We rent out modular conveyors, indexing tables and test rigs, and need a servo motor with a planetary gearbox as the standard rotary drive for all of them.
The units change hands often, are overloaded by customers who don't know them, and are hosed down between hires.

1. Output: 230 Nm continuous at 400 rpm, and 700 Nm for short peaks.
2. Side load: 5 kN across the middle of the output shaft.
3. Quantity: 400 units a year.
4. Mounting: our machine plates have a 130 mm through bore and four M10 threads on a 165 mm circle. The drive is bolted on from its own side, with its shaft level.
5. Shaft: our hubs need a 40 mm shaft, 85 mm long, with a 12 mm wide parallel key and an M16 thread in its end. The tip stands 112 mm ahead of the mounting face.
6. Supply: our inverters give 460 V three-phase, 32 A continuous and 85 A peak, plus 24 V at 2 A. Our cables end in an M40 power plug and an M23 signal plug, and arrive from different sides on different machines.
7. Power loss: the output must hold 300 Nm, and the drive must still know its position over many turns when power returns.
8. Play at the output: at most 10 arcminutes.
9. Surroundings: IP65, in halls up to 40 °C, bolted to a steel machine wall.
10. Overload: our inverter must be able to stop the drive before its winding is damaged.
11. Size and mass: at most 750 mm long, 255 mm wide and 330 mm high, connectors included, and at most 85 kg. It will be slung from a hoist.
12. Upkeep: no lubrication during its life. Our workshop must be able to exchange a damaged motor without opening the gearbox or losing its oil.

## Design

**What the shaft has to carry**

Three cases size the drive: 230 Nm held all day at 400 rpm, 700 Nm in peaks, and 5 kN across the shaft. The side load acts 69.5 mm ahead of the mounting face and may coincide with the peak. The shaft is weakest at the rear end of its keyway, where a 35 mm core is left. Bending there is 5 kN x 35 mm = 175 Nm, or 42 MPa; 700 Nm of torsion adds 83 MPa of shear. Together that is about 150 MPa. With the keyway's notch factors, about 2.8 in bending and 1.7 in shear on the full 40 mm, reversing peaks reach 180 MPa, against a fatigue strength of some 300 MPa for quenched and tempered 42CrMo4. The key presses on the hub with 35 kN over 58 x 3 mm, about 200 MPa, so hubs must be steel.

**Five to one, in line**

A right-angle gearbox would shorten the drive, but the motor is 318 mm long from its mounting face. Laid sideways it breaks the 255 mm width, and stood upright the 330 mm height.

In line, the ratio decides the length. At 3:1 the motor needs 230 / (3 x 0.97) = 79 Nm and a 198 mm stack; at 5:1 it needs 47.4 Nm and 120 mm. Those 78 mm would take the drive from 677 mm, with its power connector turned to the rear, to 755 mm. At 10:1 a 72-tooth ring would leave the sun 8 teeth, so a second stage is needed. Built like the first, its gears and carrier cheeks take about 54 mm, nearly all of the 60 mm saved on the stack. I take one stage of 5:1 and a 2,000 rpm motor of 48 Nm rated and 145 Nm peak.

**Gears inside a 165 mm bolt circle**

Sun 18, planets 27 and ring 72 teeth, module 1.5, give 1 + 72/18 = 5. At peak each of three sun meshes carries 145 / 0.0135 / 3 = 3.6 kN. Sun and planets are case-hardened 16MnCr5; the strength and life of all teeth are still to be worked out to ISO 6336.

M10 washers on the 165 mm circle leave the gearbox body about 145 mm across its diagonals. A separate ring with 10 mm of steel behind its roots would be 132 mm across, leaving under 7 mm of aluminium round it. So the ring is cut into a steel housing. Broaching it straight means spur teeth, which also put no thrust on the planets.

The teeth aren't ground after hardening, so each mesh gets 0.06 mm of play. That lets the carrier move 0.06 mm at 33.75 mm radius, 6 arcminutes; 0.02 mm in the needle bearings adds 2.

**Bearings set from outside**

Two 32010 tapered roller bearings flank the gears. Their load centres lie about 16 and 76 mm behind the mounting face, so 5 kN on the shaft puts 5 x (85.5 + 60) / 60 = 12 kN on the front one. Shims would mean measuring and reopening each gearbox. Instead the front cup sits in a threaded nose: it is screwed in until the end play is gone, then 12 degrees more. At 1.5 mm pitch that is 0.05 mm. A set screw locks it. The nose also carries the 130 mm pilot.

**A motor that leaves the oil behind**

A separate coupling would grip two shafts in a row and add about 46 mm. Instead the sun has a hollow, slit hub that takes the 38 mm motor shaft directly, squeezed by a collar with one M12 screw. I estimate that it slips at 470 Nm, against 145 Nm peak. The sun has its own bearing and an oil seal ahead of the collar, so the gearbox stays closed when the motor comes off.

**48 Nm from a 120 mm stack**

The rotor is 123 mm across its band. Rated torque asks for 48 / (2 x 0.00143 m³) = 17 kPa of shear at the gap, which calls for neodymium magnets and good cooling. Twelve teeth with one coil each keep the end turns short. Four coils share each phase, so 29 A at stall is 7.3 A in a 1.4 mm wire, or 4.7 A/mm². The stack is shrunk into an aluminium extrusion, which carries heat to the flange and the air. Four magnet rows, stepped by 3.75 degrees, smooth the cogging.

A 6209 bearing fixes the rotor in front; a 6207 floats behind under a wave spring.

**Holding, remembering and protecting**

A spring-applied 70 Nm brake on the motor shaft holds 70 x 5 = 350 Nm at the output and draws 40 W, 1.7 A. Behind it sits a multi-turn encoder. A PT1000 on an end turn lets the inverter stop a motor that is overloaded while it turns; a jammed one it can miss.

**Plugs and leads**

M40 and M23 elbow receptacles swivel on one plate. Each can be set to point forward, to the rear or slanting outward, but not across the other. Their leads come with bare crimped contacts, because the phase and sensor plugs can't pass through the ports; the plug housings go on inside. A ring-shaped board joins the coils in star. Earth has its own screw in the rear housing.

**Processes for 400 a year**

- Stator and rotor sheets run to 134,400 and 96,000 a year, which pays for progressive dies.
- The gear housing is milled from square bar. Input block and adapter are milled from aluminium plate, with their seats turned.
- Motor flange and rear housing are sand castings in A356, with draft in the cast hollows and seats turned afterwards.
- The stator housing is a sawn extrusion, its three seats bored in one chucking.
- Shafts, nose, pins, spacers, collar, cover and balance plates are turned; sun and planets are hobbed and case-hardened. Raceways, seal tracks and shaft seats are ground.
- End insulators are moulded in PPS with 0.75 degrees of draft. Slot liners are creased film and wedges an extruded profile, both PPSU.
- The connector plate is milled; label, gasket and blanking plate are cut flat by laser.

Bearings, needle cages, seals, magnets, brake, encoder, receptacles and fasteners are bought.

**Building and repair**

The planets go into the carrier's windows, then their pins and the bearing cones are pressed in place. The carrier enters from behind, the input block closes the housing, and the nose sets the bearings. The motor is built from both ends; brake and encoder go in last, under a rear cover.

The motor is bolted on before the collar is tightened through a plugged hole, so the sun centres its shaft. To remove it, slacken the collar, sling the motor from its two eyes and undo four M12 screws. On a side rib, like the rear one, the front eye would stand behind an upper screw, and the motor would lose it under load. So it sits on the housing's flat top, clear of the screw.

**Check against the brief**

1. Torque and speed: 48 and 145 Nm x 5 x 0.97 give 233 and 703 Nm at 400 rpm. The margin is about 1%, so to be tested.
2. Side load: the shaft's strength is met at the keyway, but its shoulder 27 mm ahead of the mounting face is drawn sharp and needs a radius; bearing life under 12 kN is to be worked out and tested. I claim no more than 5 kN, which is modest for a gearbox of this size.
3. Quantity: the chosen processes suit 400 a year, about eight a week; the suppliers' capacity is still to be confirmed.
4. Mounting: met in size, with a 130 mm pilot and four 11 mm holes on the 165 mm circle, screwed from behind.
5. Shaft: met in size, at 40 x 85 mm with a 12 mm key, M16 thread and tip at 112 mm. The fits of shaft and pilot aren't in the model yet. The key needs steel hubs: are yours?
6. Supply: connectors met, and 24 V met at 1.7 A. Cable direction is met only in part: a cable from beyond the other receptacle has to loop round. Have your machines room for that loop, or must the receptacles be staggered on a longer plate? The motor's 29 A at stall and 74 A peak are to be tested.
7. Power loss: holding met at 350 Nm against 300 Nm by the brake's rating, its grip when hot to be tested; position met by the multi-turn encoder.
8. Play: 8 arcminutes from the sizes; to be tested, since hardening moves unground teeth.
9. Surroundings: motor and gear room are sealed. The hose would find its way into the clamp's space between them through bare metal joints and a bare plug. So the adapter's two joints get non-setting flange sealant, with a fresh bead at each motor exchange, and its plug sits on a copper ring. IP65 is to be tested. Nose and shaft are bare steel, which hosing will rust; both need a thin nickel plating, clear of bearing seats and seal track, which isn't in the model yet. Heat is the weakest point: I estimate 130 °C in the winding and 113 °C at the encoder, whose limit is 115 °C. The first unit needs a heat run at 40 °C.
10. Overload: missed when the drive jams. The sensor is there, but on one coil of twelve, and at standstill another can be hotter; the trip setting is to be tested. A jammed drive stands still, so each phase needs a thermistor: three in series in the PT1000's place, if your inverters read them. Their places on the end turns and their leads to the board have to be worked out. A jam at peak current must still show that they trip in time.
11. Size: met at 677 mm long at worst, 228 mm wide and 297 mm high. Mass is estimated at 75 kg, to be weighed. I estimate the drive's centre of mass at 265 mm behind the mounting face, and the motor's front eye stands at 272 mm. On the motor's two eyes alone the drive would hang nose down, so a third eye on the adapter, at 180 mm and across from the front one, carries the gearbox end. Sling the whole drive from all three, with legs that can be shortened until the shaft is level; to be tested.
12. Upkeep: motor exchange met while the brake can be released, since the clamp screw must be turned under its plug. With a dead brake the output has to be forced round against 350 Nm. Better to block the load and uncouple it, since the output turns with the clamp, then undo the brake's three screws under the rear cover, which frees the shaft. Oil and grease are sealed in for life; that life is to be tested.

The model that follows still lacks the thermistors, the radius at the shaft's shoulder, the fits of shaft and pilot, and the plating. These hold up its release, as do the sums on teeth and output bearings, and your answers on the thermistors, on your hubs and on the cable loop, which may change the connector plate.

design.py (build123d, millimetres) builds the pieces and their assembly, and ends with product, the parts list, where each made piece names the folder of its shop programs. Its other words: bodies: what moves as one, the first standing still; joins: how the copies of a body hold; joints: a tree, each at 0 in the pose drawn; couples: gears, screws, belts and cables; cables: drawn only; order: each copy with the way it comes from, and how far; show: about six seconds of the product at work; stands: false if it is held, hung or bolted down; mounted: what a wall, door or bench holds; planet: wheels on a carrier; yearly: how many are made in a year; spec: the ratings, loads, sizes and flows of such a product; drives: what moves each axis; tools: tool points with their payload; tolerances: datums, sizes and fits that matter, by piece. Part 1 of 3:

FILE: design.py
"""Servo gearmotor: 8-pole brushless motor with brake and encoder, on a 5:1 planetary gearhead.

Pieces on the drive's axis are built along their own z, with y up and x toward the far side.
A station (S_...) is a distance behind the gearhead's mounting face.
"""
import math
from typing import NamedTuple

from build123d import *


class Holes(NamedTuple):
    """Equal holes in one face. depth: of the thread, the reamed seat or the plain hole."""
    at: list
    d: float
    depth: float
    kind: str = "plain"  # plain, ream or tap
    through: bool = False
    recess: tuple = (0, 0)  # counterbore: diameter, depth
    fine: float = 0  # pitch of a fine thread

    @property
    def pitch(self):
        return self.fine or PITCH[self.d]

    @property
    def drill(self):
        return {"plain": lambda: self.d, "ream": lambda: round(self.d - 0.2, 1), "tap": lambda: round(self.d - self.pitch + 0.01, 1)}[self.kind]()

    @property
    def drilled(self):
        return self.depth + (0 if self.through or self.kind == "plain" else 1 if self.kind == "ream" else 3 * self.pitch)


class Connector(NamedTuple):
    """A keyed socket on the winding board, and its plug."""
    angle: float
    poles: int
    pitch: float
    pin_d: float
    plug: tuple  # across, radial

    @property
    def pins(self):
        return [self.pitch * (k - (self.poles - 1) / 2) for k in range(self.poles)]

    def size(self, wall):
        return self.plug[0] + 2 * wall, self.plug[1] + 2 * wall

    def point(self, across, radius):
        (x, y), (dx, dy) = polar(radius, self.angle), polar(across, self.angle + 90)
        return x + dx, y + dy


def polar(radius, angle):
    return radius * math.cos(math.radians(angle)), radius * math.sin(math.radians(angle))


def circle_of(diameter, count, first=45):
    return [polar(diameter / 2, first + 360 * k / count) for k in range(count)]


def square_of(x, y, centre=(0, 0)):
    return [(centre[0] + a * x / 2, centre[1] + b * y / 2) for a, b in ((1, 1), (-1, 1), (-1, -1), (1, -1))]


# Fits and edges
SLIP, SPIGOT_PLAY, PRESS, SEAT, FLOAT = 0.04, 0.08, 0.04, 0.02, 0.02  # on the diameter
SHRINK, SHRINK_BAND = 0.35, 0.065  # stack in the H7 bore of the aluminium housing, and its plus or minus; joined at 180 C, the loosest pair is tight up to 120 C
CUP_SHRINK = 0.09  # rear cup in the aluminium block: tight up to 118 C
PILOT_PLAY = 0.1  # the motor is centred by its shaft in the sun; more than the usual play, for turned faces
BOND = 0.05  # glue line
EDGE, MOUTH = 0.5, 0.3  # chamfers of outlines and of holes
DEBURR = 0.3  # the machines break the edges of scoops, notches and mounting holes by this much; they are drawn square
LEAD = (1.5, 0.5)  # lead-in for seals and press fits: along, across
DRILL_POINT = 140
PITCH = {3: 0.5, 4: 0.7, 5: 0.8, 6: 1, 8: 1.25, 10: 1.5, 12: 1.75, 16: 2}
DOWEL_D, DOWEL_L = 6, 16  # ISO 2338

# Outside
SHAFT_D, SHAFT_L, SHAFT_TIP = 40, 85, -112
NOSE_D, NOSE_L, NOSE_STEP_D, NOSE_STEP_L, PILOT_D, PILOT_L = 110, 26, 114, 8, 130, 4
GEAR_W, GEAR_CORNER_D, GEAR_L, GEAR_BOLTS_D = 142, 188, 79, 165
WAIST_FROM, WAIST_TO, WAIST_W, WAIST_R = 13, 70, 141, 1.5  # an ISO 7089 M10 washer lies flat beside the fillet
BLOCK_W, BLOCK_CORNER_D, BLOCK_L = 182, 241, 66
FRAME_W, FRAME_CORNER_D, ADAPTER_L, FLANGE_L, MOTOR_BOLTS_D = 228, 298, 70, 21, 265
HOUSING_L, END_PLATE_T = 285, 5
TUBE_D, RIB_AT, RIB_W, RIB_R, RIB_FILLET, RIB_SCREW_AT = 227, 61, 24, 10, 4, 106.5
NOTCH_W, NOTCH_DEPTH, NOTCH_RUN_OUT, FLANGE_CORNER_D, FLANGE_ROUND = 15, 10.5, 31, 295, 20
LABEL_SIZE, LABEL_AT = (26, 40, 0.5), 23
AXIS_H = FRAME_W / 2
S_BLOCK = GEAR_L
S_ADAPTER = S_BLOCK + BLOCK_L
S_MOTOR = S_ADAPTER + ADAPTER_L
S_HOUSING = S_MOTOR + FLANGE_L
S_REAR = S_HOUSING + HOUSING_L
S_COVER = S_REAR + END_PLATE_T

# Planetary stage
MODULE, PRESSURE_ANGLE, SUN_TEETH, PLANET_TEETH, PLANETS = 1.5, 20, 18, 27, 3
RING_TEETH = SUN_TEETH + 2 * PLANET_TEETH
RATIO = 1 + RING_TEETH / SUN_TEETH
BACKLASH = 0.06  # in each mesh, 6 arcminutes at the output and 2 more from the needles; the least for teeth that are not ground after hardening
ROOT_R = 0.35 * MODULE
ORBIT = MODULE * (SUN_TEETH + PLANET_TEETH) / 2
PLANET_ANGLES = [90 + 360 * k / PLANETS for k in range(PLANETS)]
SUN_TIP_D, PLANET_TIP_D, RING_TIP_D = MODULE * (SUN_TEETH + 2), MODULE * (PLANET_TEETH + 2), MODULE * (RING_TEETH - 2)
S_GEARS, GEAR_FACE = 31, 32
S_GEARS_END = S_GEARS + GEAR_FACE
PLANET_W, PIN_D, PIN_L = 29.6, 16, 56
CAGE_W, NEEDLE_D, NEEDLES, NEEDLE_PLAY = 12, 3, 13, 0.02  # K16 x 22 x 12, two to a planet, on a 16 h5 pin in a 22 G6 bore
PLANET_BORE = PIN_D + 2 * NEEDLE_D + NEEDLE_PLAY
SPACER_W = PLANET_W - 2 * CAGE_W
THRUST_WASHER = (PIN_D + 0.1, 29, 1)
PLANET_OUTSIDE = [(PLANET_TIP_D, 0, EDGE), (PLANET_TIP_D, PLANET_W, EDGE)]
PLANET_INSIDE = [(PLANET_BORE, 0, EDGE), (PLANET_BORE, PLANET_W, EDGE)]
SPACER_OUTSIDE = [(21.5, 0, MOUTH), (21.5, SPACER_W, MOUTH)]
SPACER_INSIDE = [(PIN_D + 0.25, 0, MOUTH), (PIN_D + 0.25, SPACER_W, MOUTH)]
PIN_OUTSIDE = [(PIN_D, 0, LEAD), (PIN_D, PIN_L, EDGE)]

# Bearings (bore, outside, width), lip seals and circlips (groove, thickness, width)
TAPER_BEARING, CUP_W, CAGE_ROOM = (50, 80, 20), 15.5, (72, 4.5)  # 32010; its cage needs this bore and depth behind the cup
CUP_SEAT, REAR_CUP_SEAT = TAPER_BEARING[1] - PRESS, TAPER_BEARING[1] - CUP_SHRINK
RACE_APEX, ROLLER_ANGLE, ROLLER_TAPER, ROLLER_SPAN, ROLLERS = -120, 14, 1.5, (126, 140), 22
INPUT_BEARING, FRONT_BEARING, REAR_BEARING = (45, 75, 16), (45, 85, 19), (35, 72, 17)  # 6009, 6209, 6207; their m5 seats and the warm rotor take up most of the C3 and C4 clearance
OUTPUT_SEAL, INPUT_SEAL, MOTOR_SEAL = (45, 65, 8), (55, 80, 8), (45, 62, 7)  # DIN 3760 AS, greased between the lips
CLIP_48, CLIP_45, CLIP_30 = (45.5, 1.75, 5), (42.5, 1.75, 4.7), (28.6, 1.5, 3.5)  # DIN 471
CLIP_75, CLIP_85 = (78, 2.5, 6.6), (87.2, 2, 6)  # DIN 472, and its light series
CLIP_PLAY = 0.1
CORD, GLAND_DEPTH, GLAND_W = 2, 1.6, 2.7  # O-rings squeezed by a fifth
S_FRONT_TAPER, S_REAR_TAPER, S_INPUT_BEARING, S_INPUT_SEAL = -3, 75, 106.5, 129
S_FRONT_TAPER_END, S_REAR_TAPER_END = S_FRONT_TAPER + TAPER_BEARING[2], S_REAR_TAPER + TAPER_BEARING[2]

# Gear housing and nose: origin in the mounting face
# The nose sets the two tapered bearings, and never seats on the housing: it is screwed in until a dial on the shaft shows
# no end play, then 12 degrees (0.05) more, and locked. Wide bearings and their press fits open the gap by up to 0.7.
NOSE_GAP, NOSE_LAND_D, NOSE_LAND_L = 0.5, 122, 6
GEAR_BORE, NOSE_THREAD, NOSE_PITCH, NOSE_THREAD_END, NOSE_END = 116, 120, 1.5, 17, 30
SKIRT_BORE, LOCK_SCREW_AT, S_SEAL_BORE = 105, 20, 23.5
S_OUTPUT_SEAL = LEAD[0] - NOSE_L  # both lips run behind the journal's lead-in
GEAR_INSIDE = [(NOSE_LAND_D, 0, EDGE), (NOSE_LAND_D, NOSE_LAND_L), (NOSE_THREAD, NOSE_LAND_L), (NOSE_THREAD, S_SEAL_BORE), (GEAR_BORE, S_SEAL_BORE, LEAD), (GEAR_BORE, S_GEARS),
               (RING_TIP_D, S_GEARS, EDGE), (RING_TIP_D, S_GEARS_END, EDGE), (GEAR_BORE, S_GEARS_END), (GEAR_BORE, GEAR_L, LEAD)]
GEAR_RELIEF = (NOSE_THREAD + 1, NOSE_THREAD_END - NOSE_GAP, S_SEAL_BORE)  # the lock screw's hole opens here, 2 clear of the passing O-ring
MOUNTING_HOLES = Holes(circle_of(GEAR_BOLTS_D, 4), 11, WAIST_FROM, through=True)  # 142 mm gearhead face: M10 on a 165 circle, pilot 130
GEAR_SCREW_HOLES = Holes(circle_of(GEAR_BOLTS_D, 4), 9, GEAR_L - WAIST_TO, through=True)
GEAR_DOWEL = Holes([(62, 25)], DOWEL_D, DOWEL_L / 2 + 0.5, "ream")
DOWEL_SLOT = (1, DOWEL_D + SLIP)  # radial travel, width: the block's spigot centres it, and its dowel only clocks it
LOCK_SCREW_HOLE = Holes([(0, LOCK_SCREW_AT)], 5, (GEAR_W - GEAR_RELIEF[0]) / 2 + 0.5, "tap", True)
NOSE_RELIEF = (NOSE_THREAD - 2 * NOSE_PITCH, NOSE_LAND_L - 1, NOSE_LAND_L + 2)
NOSE_OUTSIDE = [(NOSE_D, -NOSE_L, 1), (NOSE_D, -NOSE_STEP_L), (NOSE_STEP_D, -NOSE_STEP_L, EDGE), (NOSE_STEP_D, -PILOT_L), (PILOT_D, -PILOT_L, EDGE), (PILOT_D, -NOSE_GAP, MOUTH),
                (NOSE_LAND_D - SLIP, -NOSE_GAP), (NOSE_LAND_D - SLIP, NOSE_RELIEF[1], MOUTH), (NOSE_THREAD, NOSE_RELIEF[1]), (NOSE_THREAD, NOSE_THREAD_END, 1),
                (GEAR_BORE - SLIP, NOSE_THREAD_END), (GEAR_BORE - SLIP, NOSE_END, EDGE)]
NOSE_INSIDE = [(OUTPUT_SEAL[1], -NOSE_L, LEAD), (OUTPUT_SEAL[1], S_OUTPUT_SEAL + OUTPUT_SEAL[2]), (58, S_OUTPUT_SEAL + OUTPUT_SEAL[2]), (58, -14), (CAGE_ROOM[0], -14), (CAGE_ROOM[0], S_FRONT_TAPER),
               (CUP_SEAT, S_FRONT_TAPER), (CUP_SEAT, S_FRONT_TAPER_END, LEAD), (SKIRT_BORE, S_FRONT_TAPER_END), (SKIRT_BORE, NOSE_END, EDGE)]
NOSE_GLAND = (GEAR_BORE - 2 * GLAND_DEPTH, 26, 26 + GLAND_W)  # between the oil and the lock screw's hole
SPANNER_HOLES = Holes(circle_of(88, 4), 6, 6)

# Output shaft and planet carrier, in one piece: origin in the mounting face
CARRIER_D, CHEEK_FROM, CHEEK_TO, CONE_SHOULDER_D, SUN_ROOM_D, SUN_END_PLAY = 102, 19, 73, 60, 34, 1
WINDOW_W, WINDOW_R, WINDOW_FLOOR = 53, 6.5, 8
S_SHOULDER = SHAFT_TIP + SHAFT_L
CARRIER_OUTSIDE = [(SHAFT_D, SHAFT_TIP, 1), (SHAFT_D, S_SHOULDER), (OUTPUT_SEAL[0], S_SHOULDER, LEAD), (OUTPUT_SEAL[0], S_FRONT_TAPER - 2),
                   (TAPER_BEARING[0] + SEAT, S_FRONT_TAPER - 2, LEAD), (TAPER_BEARING[0] + SEAT, S_FRONT_TAPER_END), (CONE_SHOULDER_D, S_FRONT_TAPER_END), (CONE_SHOULDER_D, CHEEK_FROM),
                   (CARRIER_D, CHEEK_FROM, EDGE), (CARRIER_D, CHEEK_TO, EDGE), (CONE_SHOULDER_D, CHEEK_TO), (CONE_SHOULDER_D, S_REAR_TAPER),
                   (TAPER_BEARING[0] + SEAT, S_REAR_TAPER), (TAPER_BEARING[0] + SEAT, S_REAR_TAPER_END, LEAD)]
CARRIER_INSIDE = [(0, SHAFT_TIP), (0, S_GEARS - SUN_END_PLAY), (SUN_ROOM_D, S_GEARS - SUN_END_PLAY), (SUN_ROOM_D, S_REAR_TAPER_END, EDGE)]
# The pins are raceways and keep their nominal size, so the press fit comes off their holes.
PIN_HOLES = Holes([polar(ORBIT, a) for a in PLANET_ANGLES], PIN_D - PRESS, S_REAR_TAPER - S_FRONT_TAPER_END, "ream", True, (PIN_D + 1, S_REAR_TAPER - CHEEK_TO))
S_PIN = (S_FRONT_TAPER_END + S_REAR_TAPER - PIN_L) / 2  # shut in between the two cones
SHAFT_END_THREAD = Holes([(0, 0)], 16, 36, "tap")  # M16 of DIN 332 form D, without its cone
OUTPUT_KEY, OUTPUT_KEY_AT = (12, 8, 70, 5), SHAFT_TIP + SHAFT_L / 2  # DIN 6885 A: width, height, length, depth in the shaft; on the far side

# Sun pinion and collar: origins in their front faces
MOTOR_SHAFT_D, MOTOR_SHAFT_L = 38, 80
HUB_D, SUN_L, SUN_STEM_D, SUN_RUN_OUT, SUN_BORE_FLOOR = 48, 150, 23, 6, 101
SLIT_W, SLIT_SAW_D, SLIT_L = 3, 125, 44
S_COLLAR, COLLAR_D, COLLAR_W, CLAMP_SCREW_AT, CLAMP_SEAT = 149, 110, 26, 41, 15
SUN_SEAT, COLLAR_SEAT = S_INPUT_BEARING - S_GEARS, S_COLLAR - S_GEARS
SUN_TRACK_END = S_INPUT_SEAL + INPUT_SEAL[2] + 3.5 - S_GEARS  # the seal's track ends before the slit begins
SUN_OUTSIDE = [(SUN_TIP_D, 0, EDGE), (SUN_TIP_D, GEAR_FACE), (SUN_STEM_D, GEAR_FACE + SUN_RUN_OUT), (SUN_STEM_D, 61), (SUN_TIP_D, 67), (SUN_TIP_D, 69), (INPUT_BEARING[0] + SEAT, 69, LEAD),
               (INPUT_BEARING[0] + SEAT, SUN_SEAT + INPUT_BEARING[2]), (INPUT_SEAL[0], SUN_SEAT + INPUT_BEARING[2], MOUTH), (INPUT_SEAL[0], SUN_TRACK_END, (2, 1)),
               (HUB_D + 3, SUN_TRACK_END), (HUB_D + 3, COLLAR_SEAT), (HUB_D - SLIP, COLLAR_SEAT), (HUB_D - SLIP, SUN_L, EDGE)]
SUN_INSIDE = [(0, 0), (0, SUN_BORE_FLOOR), (MOTOR_SHAFT_D, SUN_BORE_FLOOR), (MOTOR_SHAFT_D, SUN_L, 1)]
SUN_CLIP_GROOVE = (CLIP_45[0], SUN_SEAT - CLIP_45[1] - CLIP_PLAY, SUN_SEAT)
COLLAR_CLIP_GROOVE = (CLIP_48[0], COLLAR_SEAT + COLLAR_W, COLLAR_SEAT + COLLAR_W + CLIP_48[1] + CLIP_PLAY)
COLLAR_OUTSIDE = [(COLLAR_D, 0, 1), (COLLAR_D, COLLAR_W, 1)]
COLLAR_INSIDE = [(HUB_D, 0, 0.8), (HUB_D, COLLAR_W, 0.8)]
COLLAR_RELIEF_R, COLLAR_PIN_ANGLE, COLLAR_PIN_D, COLLAR_PIN_L = 38, 180, SLIT_W - 0.5, 10
COLLAR_RELIEF = Holes([polar(COLLAR_RELIEF_R, a) for a in (COLLAR_PIN_ANGLE, 223)], 14, COLLAR_W, through=True)  # they let the collar close, and balance slit, seat and screw
CLAMP_HEAD_D, CLAMP_THREAD = 19, Holes([(CLAMP_SCREW_AT, COLLAR_W / 2)], 12, 33, "tap", recess=(13, CLAMP_SEAT))  # class 10.9 at 100 N m: the dry shaft slips at about 470 N m
# A slack collar stays under the access plug, slit over slit: a circlip lies behind it, and its pin (ISO 2338) runs in the hub's slit.
COLLAR_PIN_R = COLLAR_RELIEF_R - COLLAR_RELIEF.d / 2
COLLAR_PIN_HOLE = Holes([(COLLAR_PIN_ANGLE, COLLAR_W / 2)], COLLAR_PIN_D - SEAT, COLLAR_PIN_R - HUB_D / 2 + 1, "ream", True)  # its press fit keeps the pin from being flung out
COLLAR_PIN_ACCESS = Holes(COLLAR_PIN_HOLE.at, 5, COLLAR_D / 2 - COLLAR_RELIEF_R - 5, through=True)

# Input block and adapter: origins in their front faces
BLOCK_SPIGOT_L, ADAPTER_BORE, ADAPTER_SPIGOT_L, ADAPTER_SCREWS_D, MOTOR_PILOT_D, MOTOR_PILOT_L = 11, 140, 4, 205, 180, 4
CUP_FLOOR, INPUT_SEAT, INPUT_SEAL_SEAT = S_REAR_TAPER_END - S_BLOCK, S_INPUT_BEARING - S_BLOCK, S_INPUT_SEAL - S_BLOCK
INPUT_SEAL_MOUTH = INPUT_SEAL_SEAT + INPUT_SEAL[2] + LEAD[0]
INPUT_END_PLAY, BLOCK_THROAT_D = 0.5, 70
BLOCK_OUTSIDE = [(GEAR_BORE - SLIP, -BLOCK_SPIGOT_L, EDGE), (GEAR_BORE - SLIP, 0), (BLOCK_CORNER_D, 0), (BLOCK_CORNER_D, BLOCK_L),
                 (ADAPTER_BORE - SPIGOT_PLAY, BLOCK_L), (ADAPTER_BORE - SPIGOT_PLAY, BLOCK_L + ADAPTER_SPIGOT_L, EDGE)]
BLOCK_INSIDE = [(SKIRT_BORE, -BLOCK_SPIGOT_L, EDGE), (SKIRT_BORE, S_REAR_TAPER - S_BLOCK), (REAR_CUP_SEAT, S_REAR_TAPER - S_BLOCK, LEAD), (REAR_CUP_SEAT, CUP_FLOOR),
                (CAGE_ROOM[0], CUP_FLOOR), (CAGE_ROOM[0], CUP_FLOOR + CAGE_ROOM[1]), (BLOCK_THROAT_D, CUP_FLOOR + CAGE_ROOM[1]), (BLOCK_THROAT_D, INPUT_SEAT - INPUT_END_PLAY),
                (INPUT_BEARING[1] + FLOAT, INPUT_SEAT - INPUT_END_PLAY), (INPUT_BEARING[1] + FLOAT, INPUT_SEAL_SEAT, LEAD), (INPUT_SEAL[1], INPUT_SEAL_SEAT), (INPUT_SEAL[1], INPUT_SEAL_MOUTH, LEAD),
                (128, INPUT_SEAL_MOUTH), (128, BLOCK_L + ADAPTER_SPIGOT_L, EDGE)]
BLOCK_GLAND = (GEAR_BORE - 2 * GLAND_DEPTH, -7, -7 + GLAND_W)
INPUT_GLAND = (INPUT_BEARING[1] + 2 * GLAND_DEPTH, INPUT_SEAT + 6.5, INPUT_SEAT + 6.5 + GLAND_W)
INPUT_CLIP_AT = INPUT_SEAT + INPUT_BEARING[2] + INPUT_END_PLAY
INPUT_CLIP_GROOVE = (CLIP_75[0], INPUT_CLIP_AT, INPUT_CLIP_AT + CLIP_75[1] + CLIP_PLAY)
BLOCK_FRONT_THREADS = Holes(GEAR_SCREW_HOLES.at, 8, 19, "tap")
BLOCK_REAR_THREADS = Holes(circle_of(ADAPTER_SCREWS_D, 4), 10, 23, "tap")
BLOCK_DOWEL = GEAR_DOWEL._replace(at=[(76, 32)])
FILL_RING = (10.2, 13.9, 1)  # DIN 7603 A; the room is half filled with oil and sealed for life, and its lip seals bear the 0.3 bar of warming
FILL_HOLE = Holes([(0, 21.8)], 10, 14, "tap", recess=(15, 3 + FILL_RING[2]), fine=1)  # DIN 908 M10 x 1, on the far side
ADAPTER_INSIDE = [(ADAPTER_BORE, 0, 1), (ADAPTER_BORE, 34), (172, 34), (172, ADAPTER_L - MOTOR_PILOT_L - 1), (MOTOR_PILOT_D, ADAPTER_L - MOTOR_PILOT_L - 1), (MOTOR_PILOT_D, ADAPTER_L, 1)]
ADAPTER_SCREW_HOLES = Holes(BLOCK_REAR_THREADS.at, 11, ADAPTER_L, through=True, recess=(18, 45))
MOTOR_WASHER = (13, 24, 2.5)  # ISO 7089: spreads the head's load on the cast flange
MOTOR_THREADS = Holes(circle_of(MOTOR_BOLTS_D, 4), 12, 25, "tap")
ACCESS_RING = (22.2, 26.9, 1.5)  # DIN 7603 A
ACCESS_HOLE = Holes([(45, S_COLLAR + COLLAR_W / 2 - S_ADAPTER)], 22, 18, "tap", recess=(28, 3.5 + ACCESS_RING[2]), fine=1.5)  # DIN 908 M22 x 1.5
ACCESS_DEPTH, FILL_DEPTH = 72, (BLOCK_W - BLOCK_THROAT_D) / 2 + 1

# Ratings: torque in N m, current at stall. Bolted to a machine wall at 40 C, the class H winding reaches about 130 C at rated load.
MOTOR_RATED, MOTOR_PEAK, MOTOR_RPM, MOTOR_VOLTS, MOTOR_AMPS, EFFICIENCY = 48, 145, 2000, 460, 29, 0.97

# Stator: 12 slots, one coil a tooth
STATOR_D, SLOTS, STACK_L, S_STACK = 208, 12, 120, 268
STATOR_SHEET_T, STATOR_SHEETS = 0.35, 336  # thin low-loss sheets; their bonding varnish fills the rest of the stack
STATOR_SHEET_PITCH = (STACK_L - STATOR_SHEET_T) / (STATOR_SHEETS - 1)
S_STACK_END = S_STACK + STACK_L
CORE_D, MAGNET_T, BAND_T, AIR_GAP, POLES, MAGNET_ROWS, MAGNET_ARC = 114, 4, 0.5, 0.7, 8, 4, 38
STATOR_BORE = CORE_D + 2 * (MAGNET_T + BAND_T + AIR_GAP)
TOOTH_W, TOOTH_FROM, SLOT_FLOOR, SLOT_MOUTH, SLOT_NECK, SLOT_R = 17, 65.5, 90, 5, 64, 0.8
KEY_SCREW, KEY_SLOT_ANGLE, KEY_SLOT_DEPTH, KEY_SLOT_R = (8, 12, 5.5, 4), 270, 4, 0.5  # ISO 4028: thread, length, dog point and its length; the slot lies behind a tooth
KEY_SLOT_W = KEY_SCREW[2] + 0.2
PEGS, PEG_D, PEG_HOLE_D, PEG_L = circle_of(194, 2, 0), 3.8, 4, 3  # the stacking holes also locate the end insulators
PEG_TRAVEL = 1  # the second hole is a radial slot, which takes up the scatter of the mouldings' shrinkage

# Winding and its insulation. Solid insulation lies between copper and steel and between phases; round its edges are 3 mm or more.
INSULATOR_D, INSULATOR_T, SADDLE_R, MOULD_DRAFT = 200, 3, 1, 0.75
LINER_T, LINER_R, LINER_L = 0.35, 1, STACK_L + 2 * INSULATOR_T
COIL_FROM, COIL_TO, WIRE_D, NEEDLE_LANE = 66.5, 88.5, 1.4, 4  # 90 turns in nested layers fill 43% of the slot, and leave a lane for a 3 mm winding needle
COIL_INSIDE = (TOOTH_W + 2 * LINER_T, LINER_L + 2 * SADDLE_R)
CHEEK_T, CHEEK_WIDTHS, CHEEK_H, WIRE_SLIT_W, WIRE_SLIT_FLOOR = 2.6, (16, 30), 21, 1.6, 9.2  # hold the end turns, stand the wire ends up and carry the board
CHEEK_RISE, CHEEK_ROOT_R = CHEEK_H - INSULATOR_T, CHEEK_T / 2
LEAD_RADII = (COIL_FROM - CHEEK_T / 2, SLOT_FLOOR + CHEEK_T / 2)
POSTS, POST_D, POST_HOLE_D = circle_of(193, 6, 180 / SLOTS), 6.4, 2.3
WEDGE_W, WEDGE_TOP, WEDGE_WEB, WEDGE_END, WEDGE_PLAY, WEDGE_L = 14, 66.3, 2, 92.3, 0.05, LINER_L + 8
BOARD_D, BOARD_BORE, BOARD_T, S_BOARD = 201, 116, 2, S_STACK_END + CHEEK_H
LEAD_HOLE_D, BOARD_SCREW, BOARD_SCREW_HOLE_D, PIN_HOLE_PLAY = 1.6, (2.9, 9.5), 3.2, 0.3
POWER_LINK, SENSOR_LINK = Connector(15, 3, 10.16, 2.2, (30, 10)), Connector(135, 2, 7.62, 1, (14, 7))  # each beside a post
SOCKET_R, SOCKET_H, SOCKET_WALL, SOCKET_DEPTH, LINK_PLUG_L = 78, 28, 1.6, 14, 34
S_LINK_PLUG = S_BOARD + BOARD_T + SOCKET_H - SOCKET_DEPTH
SENSOR_SIZE, SENSOR_ANGLE, SENSOR_R = (5, 14, 3.5), 120, 77  # with its double sleeve, on an end turn
SENSOR_PADS, SENSOR_CREEPAGE = [SENSOR_LINK.point(v, 88) for v in SENSOR_LINK.pins], 8  # protective separation from the 460 V copper

# Rotor; the shaft's origin is in the motor's face
CORE_BORE, BALANCE_D, BALANCE_T, SHEET_T = 50, 122, 6, 0.5
SHEETS = round(STACK_L / SHEET_T)
S_FRONT_BEARING, S_REAR_BEARING, S_BRAKE = 227, 414, 440
BRAKE_D, BRAKE_L, BRAKE_BORE, BRAKE_HUB_L, BRAKE_SCREWS_D = 144, 48, 30, 27, 130
S_BRAKE_HUB, S_ENCODER = S_REAR_BEARING + REAR_BEARING[2], S_BRAKE + BRAKE_L
ENCODER_D, ENCODER_L, ENCODER_BORE, ENCODER_HUB_AT, ENCODER_STUB, TETHER_D = 58, 26, 12, 4, 14, 82
FRONT_SEAT, REAR_SEAT, CORE_SEAT = S_FRONT_BEARING - S_MOTOR, S_REAR_BEARING - S_MOTOR, S_STACK - BALANCE_T - S_MOTOR
CORE_SEAT_END, BRAKE_SEAT = CORE_SEAT + STACK_L + 2 * BALANCE_T + 2, S_BRAKE_HUB - S_MOTOR
ENCODER_SEAT = S_ENCODER + ENCODER_HUB_AT - S_MOTOR
SHAFT_END = ENCODER_SEAT + ENCODER_STUB
SHAFT_OUTSIDE = [(MOTOR_SHAFT_D - SEAT, -MOTOR_SHAFT_L, 1), (MOTOR_SHAFT_D - SEAT, -1), (FRONT_BEARING[0] + SEAT, -1, LEAD), (FRONT_BEARING[0] + SEAT, FRONT_SEAT + FRONT_BEARING[2]),
                 (56, FRONT_SEAT + FRONT_BEARING[2], EDGE), (56, CORE_SEAT), (CORE_BORE + PRESS, CORE_SEAT), (CORE_BORE + PRESS, CORE_SEAT_END, LEAD), (43, CORE_SEAT_END), (43, REAR_SEAT),
                 (REAR_BEARING[0] + SEAT, REAR_SEAT), (REAR_BEARING[0] + SEAT, BRAKE_SEAT - 0.5, LEAD), (BRAKE_BORE - SEAT, BRAKE_SEAT - 0.5), (BRAKE_BORE - SEAT, BRAKE_SEAT + BRAKE_HUB_L + 5, EDGE),
                 (24, BRAKE_SEAT + BRAKE_HUB_L + 5), (24, ENCODER_SEAT, EDGE), (ENCODER_BORE - SEAT, ENCODER_SEAT), (ENCODER_BORE - SEAT, SHAFT_END, EDGE)]
SHAFT_GROOVES = [(CLIP_45[0], FRONT_SEAT - CLIP_45[1] - CLIP_PLAY, FRONT_SEAT), (CLIP_30[0], BRAKE_SEAT + BRAKE_HUB_L, BRAKE_SEAT + BRAKE_HUB_L + CLIP_30[1] + CLIP_PLAY)]
CORE_KEY, CORE_KEY_AT, CORE_KEYWAY = (14, 9, 110, 5.5), S_STACK + STACK_L / 2 - S_MOTOR, 28.8  # DIN 6885 A
BRAKE_KEY, BRAKE_KEY_AT, BRAKE_KEYWAY = (8, 7, 20, 4), BRAKE_SEAT + BRAKE_HUB_L / 2, 18.3  # DIN 6885 A
ENCODER_THREAD = Holes([(0, 0)], 4, 10, "tap")
SHAFT_CENTRE = Holes([(0, 0)], 12, 28, "tap")  # M12 of DIN 332 form D, without its cone
CORE_HOLES, CORE_HOLE_D = circle_of(82, POLES, 180 / POLES), 16  # under the poles, for less inertia
RIDGE_H, RIDGE_ARC = 1, 360 / POLES - MAGNET_ARC - 0.4  # ridges between the magnets locate them
# Each row of magnets sits on a pack of sheets of its own, keyed by another of the four keyways. That steps the rows
# by a quarter of the cogging period, and cuts the cogging from 15.5 to 0.4 N m from peak to peak, for 4% of the torque.
SKEW_STEP = 360 / math.lcm(SLOTS, POLES) / MAGNET_ROWS
KEYWAY_ANGLES = [360 * row / MAGNET_ROWS + (row - (MAGNET_ROWS - 1) / 2) * SKEW_STEP for row in range(MAGNET_ROWS)]
PACK_SHEETS = SHEETS // MAGNET_ROWS
MAGNET_ANGLES = [[360 * (k + 0.5) / POLES - keyed for k in range(POLES)] for keyed in KEYWAY_ANGLES]
BALANCE_OUTSIDE = [(BALANCE_D, 0, EDGE), (BALANCE_D, BALANCE_T, EDGE)]
BALANCE_BORE = CORE_BORE - 0.1  # shrunk on at 180 C; the loosest pair is tight up to 150 C
BALANCE_INSIDE = [(BALANCE_BORE, 0, 0.8), (BALANCE_BORE, BALANCE_T, 0.8)]

# Motor flange: origin in the motor's face
FLANGE_SEAT_D, FLANGE_SPIGOT_L, FLANGE_HUB_L, FLANGE_RECESS = 209, 9, 38, 1
FLANGE_OUTSIDE = [(MOTOR_PILOT_D - PILOT_PLAY, -MOTOR_PILOT_L, EDGE), (MOTOR_PILOT_D - PILOT_PLAY, 0), (FLANGE_CORNER_D, 0), (FLANGE_CORNER_D, FLANGE_L),
                  (FLANGE_SEAT_D - SPIGOT_PLAY, FLANGE_L), (FLANGE_SEAT_D - SPIGOT_PLAY, FLANGE_L + FLANGE_SPIGOT_L, EDGE), (110, FLANGE_L + FLANGE_SPIGOT_L), (110, FLANGE_HUB_L)]
FLANGE_INSIDE = [(164, -MOTOR_PILOT_L), (164, -FLANGE_RECESS), (MOTOR_SEAL[1], -FLANGE_RECESS, LEAD), (MOTOR_SEAL[1], MOTOR_SEAL[2] + 1), (59, MOTOR_SEAL[2] + 1), (59, FRONT_SEAT - 2),
                 (76, FRONT_SEAT - 2), (76, FRONT_SEAT), (FRONT_BEARING[1], FRONT_SEAT), (FRONT_BEARING[1], FLANGE_HUB_L, LEAD)]
FLANGE_POCKET, CAST_DRAFT, CAST_FILLET = (108, 190, 11), 3, 4  # cast hollow for the coil ends: inner and outer diameter at its floor, the floor
FLANGE_GLAND = (FLANGE_SEAT_D - 2 * GLAND_DEPTH, FLANGE_L + 3, FLANGE_L + 3 + GLAND_W)
FLANGE_CLIP_GROOVE = (CLIP_85[0], FRONT_SEAT + FRONT_BEARING[2], FRONT_SEAT + FRONT_BEARING[2] + CLIP_85[1] + CLIP_PLAY)
RIB_SCREWS = square_of(2 * RIB_SCREW_AT, 2 * RIB_AT) + square_of(2 * RIB_AT, 2 * RIB_SCREW_AT)
MOTOR_BOLT_HOLES = Holes(MOTOR_THREADS.at, 14.5, FLANGE_L, through=True)
FLANGE_SCREW_HOLES = Holes(RIB_SCREWS, 9, FLANGE_L, through=True)
FLANGE_DOWEL = GEAR_DOWEL._replace(at=[(-42, 106)])

# Stator housing: origin in its front face
EXTRUDED_BORE, REAR_SEAT_D = 201, 204
HOUSING_INSIDE = [(FLANGE_SEAT_D, 0, LEAD), (FLANGE_SEAT_D, 24), (STATOR_D, 27), (STATOR_D, S_STACK_END - S_HOUSING), (REAR_SEAT_D, S_STACK_END - S_HOUSING), (REAR_SEAT_D, HOUSING_L, LEAD)]
# The stack's slot runs over the point of a sealed screw as it goes into the hot housing; that clocks the board's sockets
KEY_SCREW_HOLE = Holes([(KEY_SLOT_ANGLE, S_STACK - S_HOUSING + 8)], KEY_SCREW[0], (TUBE_D - STATOR_D) / 2 + 0.5, "tap", True)
REAR_SCREWS = [(-RIB_SCREW_AT, RIB_AT), (RIB_SCREW_AT, RIB_AT), (RIB_AT, -RIB_SCREW_AT), (-RIB_AT, -RIB_SCREW_AT)]
HOUSING_FRONT_THREADS, HOUSING_REAR_THREADS = Holes(RIB_SCREWS, 8, 22, "tap"), Holes(REAR_SCREWS, 8, 22, "tap")
REAR_DOWEL = Holes([(RIB_SCREW_AT, -RIB_AT)], DOWEL_D, DOWEL_L - END_PLATE_T + 0.5, "ream")
EYE_SEAT = RIB_AT + RIB_W / 2  # of the rear eye, on a side rib
FRONT_EYE_THREAD = Holes([(54, 36)], 8, 15, "tap")  # in the flat top, clear of the upper motor screws
REAR_EYE_THREAD, ADAPTER_EYE_THREAD = FRONT_EYE_THREAD._replace(at=[(-98, 255)]), FRONT_EYE_THREAD._replace(at=[(-54, ADAPTER_L / 2)])
EYES = [(S_HOUSING, FRONT_EYE_THREAD, FRAME_W / 2, -22), (S_HOUSING, REAR_EYE_THREAD, EYE_SEAT, 24), (S_ADAPTER, ADAPTER_EYE_THREAD, FRAME_W / 2, 30)]  # origin, thread, seat, turn
EYE_D, EYE_WIRE, EYE_H, EYE_COLLAR, EYE_SHANK = 36, 8, 41, (17, 6), 13

# Connector plate: origin in the middle of its underside, x along the motor
PLATE_SIZE, PLATE_R, GASKET_T, GASKET_FITTED = (52, 122, 11), 3, 1, 0.8
S_PLATE = S_REAR - PLATE_SIZE[0] / 2
CABLE_WINDOW = (34, 90, 7)  # along, across, corner
POWER_AT, FEEDBACK_AT, BLANK_AT, POWER_SWIVEL, FEEDBACK_SWIVEL = (0, 22), (0, -15), (0, -42), -42, 33
POWER_FLANGE, FEEDBACK_FLANGE = (40, 4, 32, 4.5), (26, 3, 19.8, 3.4)  # M40 and M23 panel flanges: width, thickness, hole square, hole
POWER_NECK, FEEDBACK_NECK = (33, 28, 12), (21, 16, 9)  # outside, bore, height
BLANK_T = 2
POWER_PORT, SMALL_PORTS = Holes([POWER_AT], 28, PLATE_SIZE[2], through=True, recess=(35, 1.6)), Holes([FEEDBACK_AT, BLANK_AT], 16, PLATE_SIZE[2], through=True, recess=(21, 1.2))
BUSH_BORE, BUSH_COLLAR, BUSH_L = 14, (17, 1.1), 10  # lines the feedback port, its collar shut in under the flange
PLATE_SCREW_HOLES = Holes(square_of(42, 106), 4.5, PLATE_SIZE[2], through=True)
POWER_THREADS = Holes(square_of(POWER_FLANGE[2], POWER_FLANGE[2], POWER_AT), 4, 7.1, "tap")  # blind, since they lie outside the O-ring
SMALL_THREADS = Holes([p for at in SMALL_PORTS.at for p in square_of(FEEDBACK_FLANGE[2], FEEDBACK_FLANGE[2], at)], 3, 7, "tap")
PLATE_THREADS = Holes([(y, S_PLATE - S_HOUSING + x) for x, y in PLATE_SCREW_HOLES.at], 4, 12, "tap")
PLATE_BASE = FRAME_W + GASKET_FITTED
PLATE_TOP = PLATE_BASE + PLATE_SIZE[2]
POWER_TAILS, BRAKE_TAILS, TAIL_AT = [(5, -5), (-5, -5), (5, 5), (-5, 5)], [(0, 1.4), (0, -1.4)], 8  # U, V, W, earth
ENCODER_TAIL, SENSOR_TAILS = (2, 0), [(-3.4, -1.2), (-3.4, 1.2)]

# Rear housing and cover: origins in the faces that they are screwed down on
POT_FLOOR, POT_FLOOR_T, POT_MOUTH_D, POT_FLOOR_D, WAVE_SPRING = S_BRAKE - S_REAR, 12, 182, 168, (61, 71, 3)
POT_FRONT, POT_HUB_END, POT_SHOULDER = POT_FLOOR - POT_FLOOR_T, S_REAR_BEARING - 2 - S_REAR, S_BRAKE_HUB + WAVE_SPRING[2] - S_REAR
POT_OUTSIDE = [(92, POT_HUB_END), (94, POT_FRONT - 3), (100, POT_FRONT), (REAR_SEAT_D - SPIGOT_PLAY, POT_FRONT, LEAD), (REAR_SEAT_D - SPIGOT_PLAY, 0)]
POT_INSIDE = [(REAR_BEARING[1] + FLOAT, POT_HUB_END, LEAD), (REAR_BEARING[1] + FLOAT, POT_SHOULDER), (56, POT_SHOULDER), (56, POT_FLOOR, EDGE), (POT_FLOOR_D, POT_FLOOR), (POT_FLOOR_D, POT_FLOOR + 2),
              (174, POT_FLOOR + 5), (178, -6), (POT_MOUTH_D, -6), (POT_MOUTH_D, END_PLATE_T, LEAD)]
POT_GLAND = (REAR_SEAT_D - 2 * GLAND_DEPTH, -3 - GLAND_W, -3)
POT_SCREW_HOLES = Holes(REAR_SCREWS, 9, END_PLATE_T, through=True)
POT_DOWEL = REAR_DOWEL._replace(depth=END_PLATE_T, through=True)
BRAKE_THREADS = Holes(circle_of(BRAKE_SCREWS_D, 3, 90), 6, POT_FLOOR_T, "tap", True)
LUG_T, LOCK_WASHER = 1, (5.3, 10, 0.6)
EARTH_R, EARTH_ANGLE = 78.5, 50
EARTH_THREAD = Holes([polar(EARTH_R, EARTH_ANGLE)], 5, POT_FLOOR_T, "tap", True)
SOCKET_PLAY, SOCKET_WINDOW_R, SOCKET_WINDOW_DEPTH = 1.4, 3.5, POT_FLOOR_T + 5  # the board's sockets come up through the floor
COVER_D, COVER_T, COVER_SPIGOT_L, COVER_SCREWS_D = 204, 3, 8, 192
COVER_THREADS = Holes(circle_of(COVER_SCREWS_D, 4), 4, 11, "tap")
COVER_OUTSIDE = [(POT_MOUTH_D - 0.1, -COVER_SPIGOT_L, EDGE), (POT_MOUTH_D - 0.1, 0), (COVER_D, 0), (COVER_D, COVER_T, 1)]
COVER_INSIDE = [(172, -COVER_SPIGOT_L, EDGE), (172, -1), (0, -1), (0, COVER_T)]
COVER_GLAND = (POT_MOUTH_D - 2 * GLAND_DEPTH, -2.5 - GLAND_W, -2.5)
COVER_SCREW_HOLES = Holes(COVER_THREADS.at, 4.5, COVER_T, through=True)
JACK_THREADS = COVER_THREADS._replace(at=circle_of(COVER_SCREWS_D, 2, 0), depth=COVER_T, through=True)  # two of its own screws push the cover off here
PLUG_SIZE, BRAKE_PLUG_AT, ENCODER_PLUG_AT = (12, 7, 10), (26, 48), (-6, 20)

LOW = (Align.CENTER, Align.CENTER, Align.MIN)


# Sketches and features that several pieces share

def chamfered(corners, before, after):
    """(r, z) points of a turned contour given as (diameter, z, chamfer); before and after are its neighbours."""
    points = [(c[0] / 2, c[1]) for c in (before, *corners, after)]
    out = []
    for k, corner in enumerate(corners, 1):
        r, z = points[k]
        if len(corner) < 3:
            out.append((r, z))
            continue
        along, across = corner[2] if isinstance(corner[2], tuple) else (corner[2], corner[2])
        for r1, z1 in (points[k - 1], points[k + 1]):
            out.append((r + math.copysign(across, r1 - r), z) if z1 == z else (r, z + math.copysign(along, z1 - z)))
    return out


def contours(outside, inside=None):
    """Outer and inner contour of a turned piece, each from front to rear."""
    inside = inside or [(0, outside[0][1]), (0, outside[-1][1])]
    return chamfered(outside, inside[0], inside[-1]), chamfered(inside, outside[0], outside[-1])


def half_section(outside, inside=None):
    outer, inner = contours(outside, inside)
    with BuildSketch(Plane.XZ) as sketch:
        with BuildLine():
            Polyline(*outer, *inner[::-1], close=True)
        make_face()
    return sketch.sketch


def bore_section(inside):
    """What a through bore with this contour takes away."""
    inner = chamfered(inside, (1000, inside[0][1]), (1000, inside[-1][1]))
    return half_section([(2 * r, z) for r, z in inner])


def ring_section(bore, outside, z0, z1):
    return half_section([(outside, z0), (outside, z1)], [(bore, z0), (bore, z1)])


def outer_groove(d, z0, z1):
    revolve(ring_section(d, d + 10, z0, z1), Axis.Z, mode=Mode.SUBTRACT)


def inner_groove(d, z0, z1):
    revolve(ring_section(d - 10, d, z0, z1), Axis.Z, mode=Mode.SUBTRACT)


def hole_cutter(holes, drilled=None):
    """One hole from z = 0 downward: counterbore, lead-in, seat or thread, and the drill's point."""
    wide, deep = holes.recess
    corners = [(wide, 0), (wide, -deep)] if wide else []
    corners += [(holes.d, -deep)] if wide or holes.kind == "plain" else [(holes.d + 2 * MOUTH, 0), (holes.d, -MOUTH)]
    corners += [(holes.d, -holes.depth)]
    if not holes.through:
        end = drilled or holes.drilled
        if holes.kind != "plain":
            corners += [(holes.drill, -holes.depth), (holes.drill, -end)]
        corners += [(0, -end - holes.drill / 2 / math.tan(math.radians(DRILL_POINT / 2)))]
    with BuildPart() as cutter:
        with BuildSketch(Plane.XZ):
            with BuildLine():
                Polyline((0, 0), *[(d / 2, z) for d, z in corners], *([(0, -holes.depth)] if holes.through else []), close=True)
            make_face()
        revolve(axis=Axis.Z)
    return cutter.part


def drill(holes, side, level, drilled=None):
    """Holes in the face at level that looks to the front or rear (at: x, y), the top (x, z) or the far side (y, z); or round the axis (angle, z)."""
    places = {"rear": lambda a, b: Location((a, b, level)), "front": lambda a, b: Location((a, b, level), (180, 0, 0)),
              "top": lambda a, b: Location((a, level, b), (-90, 0, 0)), "far": lambda a, b: Location((level, a, b), (0, 90, 0)),
              "round": lambda a, b: Rot(0, 0, a) * Location((level, 0, b), (0, 90, 0))}
    cutter = hole_cutter(holes, drilled)
    add([places[side](*p) * cutter for p in holes.at], mode=Mode.SUBTRACT)


def cut_square(width, corner_d, rounded=0):
    """A square whose corners are turned off."""
    with BuildSketch() as sketch:
        Rectangle(width, width)
        Circle(corner_d / 2, mode=Mode.INTERSECT)
        if rounded:
            fillet(sketch.vertices(), rounded)
    return sketch.sketch


def square_body(width, corner_d, length, rounded=0):
    with BuildPart() as body:
        extrude(cut_square(width, corner_d, rounded), length)
        chamfer(body.edges().filter_by(Plane.XY), EDGE)
    return body.part


def ribbed_outline():
    """The motor's section: a tube with eight screw ribs, filled flat between the upper two."""
    flat, tube, low, high = FRAME_W / 2, TUBE_D / 2, RIB_AT - RIB_W / 2, RIB_AT + RIB_W / 2
    corner, out, between = Vector(flat - RIB_R, low + RIB_R), tube + RIB_FILLET, RIB_R + RIB_FILLET
    lean = math.acos((out ** 2 + corner.length ** 2 - between ** 2) / (2 * out * corner.length))
    below = Vector(polar(out, math.degrees(math.atan2(corner.Y, corner.X) - lean)))  # centres of the rib's two fillets
    above = Vector(math.sqrt(out ** 2 - (high + RIB_FILLET) ** 2), high + RIB_FILLET)
    with BuildSketch() as eighth:
        with BuildLine():
            arc = RadiusArc((tube, 0), below * (tube / out), -tube)
            arc = RadiusArc(arc @ 1, corner + (below - corner) * (RIB_R / between), RIB_FILLET)
            arc = RadiusArc(arc @ 1, (flat, corner.Y), -RIB_R)
            line = Line(arc @ 1, (flat, high - RIB_R))
            arc = RadiusArc(line @ 1, (corner.X, high), -RIB_R)
            line = Line(arc @ 1, (above.X, high))
            arc = RadiusArc(line @ 1, above * (tube / out), RIB_FILLET)
            arc = RadiusArc(arc @ 1, polar(tube, 45), -tube)
            Polyline(arc @ 1, (0, 0), (tube, 0))
        make_face()
    with BuildSketch() as sketch:
        with PolarLocations(0, 4):
            add(eighth.sketch)
        mirror(about=Plane.XZ)
        Rectangle(2 * RIB_AT, flat, align=(Align.CENTER, Align.MIN))
    return sketch.sketch


def ribbed_body(length):
    with BuildPart() as body:
        extrude(ribbed_outline(), length)
        chamfer(body.edges().filter_by(Plane.XY), EDGE)
    return body.part


def cable_window(level, z):
    """The opening under the connector plate, cut down from level."""
    with BuildSketch(Plane((0, level, z), x_dir=(0, 0, 1), z_dir=(0, -1, 0))) as sketch:
        RectangleRounded(*CABLE_WINDOW)
    return sketch.sketch


def keyway(key, shaft_d, z):
    """The outline of a keyway on its floor, on the +x side of a shaft."""
    with BuildSketch(Plane((shaft_d / 2 - key[3], 0, z), x_dir=(0, 0, 1), z_dir=(1, 0, 0))) as sketch:
        SlotOverall(key[2], key[0])
    return sketch.sketch


def flank(teeth, outer, inner, thinner):
    """(radius, half angle) up one involute flank, from the inner radius or the base circle to the outer radius."""
    pitch_r, alpha = MODULE * teeth / 2, math.radians(PRESSURE_ANGLE)
    base = pitch_r * math.cos(alpha)
    involute = lambda r: math.sqrt(max(r * r / base ** 2 - 1, 0)) - math.acos(min(base / r, 1))
    start = max(base, inner)
    radii = [start + (outer - start) * (k / 5) ** 1.5 for k in range(6)]
    return [(r, math.degrees((math.pi * MODULE / 2 - thinner) / 2 / pitch_r + involute(pitch_r) - involute(r))) for r in radii]


def toothed(teeth, addendum, dedendum, thinner, root_fillet=0.0):
    """A gear's outline with a tooth on +x; root_fillet blends each flank into the root."""
    outer, root = MODULE * (teeth / 2 + addendum), MODULE * (teeth / 2 - dedendum)
    side, step = flank(teeth, outer, root + root_fillet, thinner), 360 / teeth
    foot = side[0][1] + math.degrees(root_fillet / root)
    blend = [(root, foot), (root + 0.3 * root_fillet, side[0][1] + 0.3 * (foot - side[0][1])), (root + root_fillet, side[0][1])]
    edges = []
    for k in range(teeth):
        spot = lambda r, a: polar(r, k * step + a)
        for way in (-1, 1):
            edges.append(Edge.make_spline([Vector(spot(r, way * a)) for r, a in side]))
            if root_fillet:
                edges.append(Edge.make_three_point_arc(*[spot(r, way * a) for r, a in blend]))
            if side[0][0] > root + root_fillet + 1e-6:
                edges.append(Edge.make_line(spot(root + root_fillet, way * side[0][1]), spot(side[0][0], way * side[0][1])))
        edges.append(Edge.make_three_point_arc(spot(outer, -side[-1][1]), spot(outer, 0), spot(outer, side[-1][1])))
        edges.append(Edge.make_three_point_arc(spot(root, foot), spot(root, step / 2), spot(root, step - foot)))
    return Face(Wire(edges))


def ring_gaps():
    """The room inside the ring gear's teeth, with a gap on +x and rounded roots."""
    room = toothed(RING_TEETH, 1.25, 1.1, -BACKLASH / 2)
    return room.fillet_2d(ROOT_R, [v for v in room.vertices() if v.center().length > RING_TIP_D / 2])


def tooth_gaps(teeth):
    """What the hob takes from a blank."""
    with BuildSketch() as sketch:
        Circle(MODULE * (teeth / 2 + 2))
        add(toothed(teeth, 1.1, 1.25, BACKLASH / 2, ROOT_R), mode=Mode.SUBTRACT)
    return sketch.sketch

def beside_tooth(u, v):
    """A point of the slot on +x, given along and across the tooth on its +y side."""
    (x, y), (dx, dy) = polar(u, 180 / SLOTS), polar(v, 180 / SLOTS - 90)
    return x + dx, y + dy


def slot_corners():
    """(x, y, radius) round the slot on +x."""
    half = [(STATOR_BORE / 2 - 2, SLOT_MOUTH / 2, 0), (SLOT_NECK, SLOT_MOUTH / 2, 0), (*beside_tooth(TOOTH_FROM, TOOTH_W / 2), 0), (*beside_tooth(SLOT_FLOOR, TOOTH_W / 2), SLOT_R)]
    return [*half, (SLOT_FLOOR / math.cos(math.pi / SLOTS), 0, 0), *[(x, -y, r) for x, y, r in half[::-1]]]


def slotted_ring(outside_d):
    """The stator's outline, with a tooth on +x."""
    with BuildSketch() as slot:
        Polygon(*[c[:2] for c in slot_corners()[::-1]], align=None)
        fillet([v for v in slot.vertices() if any(r and math.dist((v.X, v.Y), (x, y)) < 0.01 for x, y, r in slot_corners())], SLOT_R)
    with BuildSketch() as sketch:
        Circle(outside_d / 2)
        Circle(STATOR_BORE / 2, mode=Mode.SUBTRACT)
        with PolarLocations(0, SLOTS, 180 / SLOTS):
            add(slot.sketch, mode=Mode.SUBTRACT)
    return sketch.sketch


def turned(outside, inside=None):
    with BuildPart() as piece:
        revolve(half_section(outside, inside), Axis.Z)
    return piece.part


# Gearhead

def scoop_section():
    """The section of the scoop in each corner of the gear housing, which lets a key reach the screws."""
    with BuildSketch(Plane.XZ) as sketch:
        with Locations((WAIST_W / 2, WAIST_FROM)):
            RectangleRounded(GEAR_W / 2, WAIST_TO - WAIST_FROM, WAIST_R, align=Align.MIN)
    return sketch.sketch


def dowel_slot():
    """The outline of the slot for the block's dowel, in the gear housing's rear face."""
    (x, y), = GEAR_DOWEL.at
    with BuildSketch(Plane.XY.offset(GEAR_L)) as sketch:
        with Locations((x, y)):
            SlotCenterToCenter(*DOWEL_SLOT, rotation=math.degrees(math.atan2(y, x)))
    return sketch.sketch


def make_gear_housing():
    with BuildPart() as piece:
        add(square_body(GEAR_W, GEAR_CORNER_D, GEAR_L))
        for k in range(4):
            extrude(scoop_section().rotate(Axis.Z, 45 + 90 * k), GEAR_W / 2, both=True, mode=Mode.SUBTRACT)
        revolve(bore_section(GEAR_INSIDE), Axis.Z, mode=Mode.SUBTRACT)
        inner_groove(*GEAR_RELIEF)
        drill(MOUNTING_HOLES, "front", 0)
        drill(GEAR_SCREW_HOLES, "rear", GEAR_L)
        extrude(dowel_slot(), -GEAR_DOWEL.depth, mode=Mode.SUBTRACT)
        chamfer(piece.edges(Select.LAST).group_by(Axis.Z)[-1], MOUTH)
        drill(LOCK_SCREW_HOLE, "top", GEAR_W / 2)
        extrude(Pos(0, 0, S_GEARS - 1) * ring_gaps(), GEAR_FACE + 2, dir=(0, 0, 1), mode=Mode.SUBTRACT)
    return piece.part


def make_nose():
    """Carries the front cup and the seal; its thread sets the preload of the output bearings."""
    with BuildPart() as piece:
        revolve(half_section(NOSE_OUTSIDE, NOSE_INSIDE), Axis.Z)
        outer_groove(*NOSE_RELIEF)
        outer_groove(*NOSE_GLAND)
        drill(SPANNER_HOLES, "front", -NOSE_L)
    return piece.part


def make_output_carrier():
    with BuildPart() as piece:
        revolve(half_section(CARRIER_OUTSIDE, CARRIER_INSIDE), Axis.Z)
        for angle in PLANET_ANGLES:
            with BuildSketch(Plane((*polar(WINDOW_FLOOR, angle), S_GEARS + GEAR_FACE / 2), x_dir=(0, 0, 1), z_dir=(*polar(1, angle), 0))):
                RectangleRounded(GEAR_FACE, WINDOW_W, WINDOW_R)
            extrude(amount=CARRIER_D / 2, mode=Mode.SUBTRACT)
        drill(PIN_HOLES, "rear", S_REAR_TAPER)
        drill(SHAFT_END_THREAD, "front", SHAFT_TIP)
        extrude(keyway(OUTPUT_KEY, SHAFT_D, OUTPUT_KEY_AT), OUTPUT_KEY[1], mode=Mode.SUBTRACT)
    return piece.part


def make_planet():
    with BuildPart() as piece:
        revolve(half_section(PLANET_OUTSIDE, PLANET_INSIDE), Axis.Z)
        extrude(tooth_gaps(PLANET_TEETH), PLANET_W, dir=(0, 0, 1), mode=Mode.SUBTRACT)
    return piece.part


def make_planet_pin():
    with BuildPart() as piece:
        revolve(half_section(PIN_OUTSIDE), Axis.Z)
    return piece.part


def make_needle_spacer():
    """Keeps the two cages at the ends of a planet."""
    with BuildPart() as piece:
        revolve(half_section(SPACER_OUTSIDE, SPACER_INSIDE), Axis.Z)
    return piece.part


def make_sun_pinion():
    """Teeth in front; behind them the bearing seat, the seal's track and the slit hub that the collar squeezes."""
    with BuildPart() as piece:
        revolve(half_section(SUN_OUTSIDE, SUN_INSIDE), Axis.Z)
        outer_groove(*SUN_CLIP_GROOVE)
        outer_groove(*COLLAR_CLIP_GROOVE)
        with BuildSketch(Plane.YZ):
            with Locations((0, SUN_L - SLIT_L + SLIT_SAW_D / 2)):
                Circle(SLIT_SAW_D / 2)
        extrude(amount=SLIT_W / 2, both=True, mode=Mode.SUBTRACT)
        extrude(tooth_gaps(SUN_TEETH), GEAR_FACE + SUN_RUN_OUT, dir=(0, 0, 1), mode=Mode.SUBTRACT)
    return piece.part


def clamp_recess():
    """The seat of the clamp screw's head, open to the rim."""
    with BuildSketch(Plane((CLAMP_SCREW_AT + CLAMP_HEAD_D / 2, CLAMP_SEAT, COLLAR_W / 2), x_dir=(1, 0, 0), z_dir=(0, 1, 0))) as sketch:
        SlotCenterToCenter(CLAMP_HEAD_D, CLAMP_HEAD_D)
    return sketch.sketch


def make_clamp_collar():
    with BuildPart() as piece:
        revolve(half_section(COLLAR_OUTSIDE, COLLAR_INSIDE), Axis.Z)
        Box(COLLAR_D, SLIT_W, COLLAR_W, align=(Align.MIN, Align.CENTER, Align.MIN), mode=Mode.SUBTRACT)
        drill(COLLAR_RELIEF, "rear", COLLAR_W)
        extrude(clamp_recess(), COLLAR_D / 2, mode=Mode.SUBTRACT)
        drill(CLAMP_THREAD, "top", CLAMP_SEAT)
        drill(COLLAR_PIN_ACCESS, "round", COLLAR_D / 2)
        drill(COLLAR_PIN_HOLE, "round", COLLAR_PIN_R + 0.5)
    return piece.part


def make_input_block():
    """Closes the gear room; carries the rear cup, the sun's floating bearing and the input seal behind it."""
    with BuildPart() as piece:
        add(square_body(BLOCK_W, BLOCK_CORNER_D, BLOCK_L))
        revolve(half_section(BLOCK_OUTSIDE[:2], [(0, -BLOCK_SPIGOT_L), (0, 0)]), Axis.Z)
        revolve(half_section(BLOCK_OUTSIDE[-2:], [(0, BLOCK_L), (0, BLOCK_L + ADAPTER_SPIGOT_L)]), Axis.Z)
        revolve(bore_section(BLOCK_INSIDE), Axis.Z, mode=Mode.SUBTRACT)
        outer_groove(*BLOCK_GLAND)
        inner_groove(*INPUT_GLAND)
        inner_groove(*INPUT_CLIP_GROOVE)
        drill(BLOCK_FRONT_THREADS, "front", 0)
        drill(GEAR_DOWEL, "front", 0)
        drill(BLOCK_REAR_THREADS, "rear", BLOCK_L)
        drill(BLOCK_DOWEL, "rear", BLOCK_L)
        drill(FILL_HOLE, "far", BLOCK_W / 2, FILL_DEPTH)
    return piece.part


def make_adapter():
    with BuildPart() as piece:
        add(square_body(FRAME_W, FRAME_CORNER_D, ADAPTER_L))
        revolve(bore_section(ADAPTER_INSIDE), Axis.Z, mode=Mode.SUBTRACT)
        drill(ADAPTER_SCREW_HOLES, "rear", ADAPTER_L)
        drill(MOTOR_THREADS, "rear", ADAPTER_L)
        drill(BLOCK_DOWEL, "front", 0)
        drill(ACCESS_HOLE, "top", FRAME_W / 2, ACCESS_DEPTH)
        drill(ADAPTER_EYE_THREAD, "top", FRAME_W / 2)
    return piece.part


def make_label_plate():
    with BuildPart() as piece:
        with BuildSketch():
            RectangleRounded(*LABEL_SIZE[:2], 1)
        extrude(amount=LABEL_SIZE[2])
    return piece.part
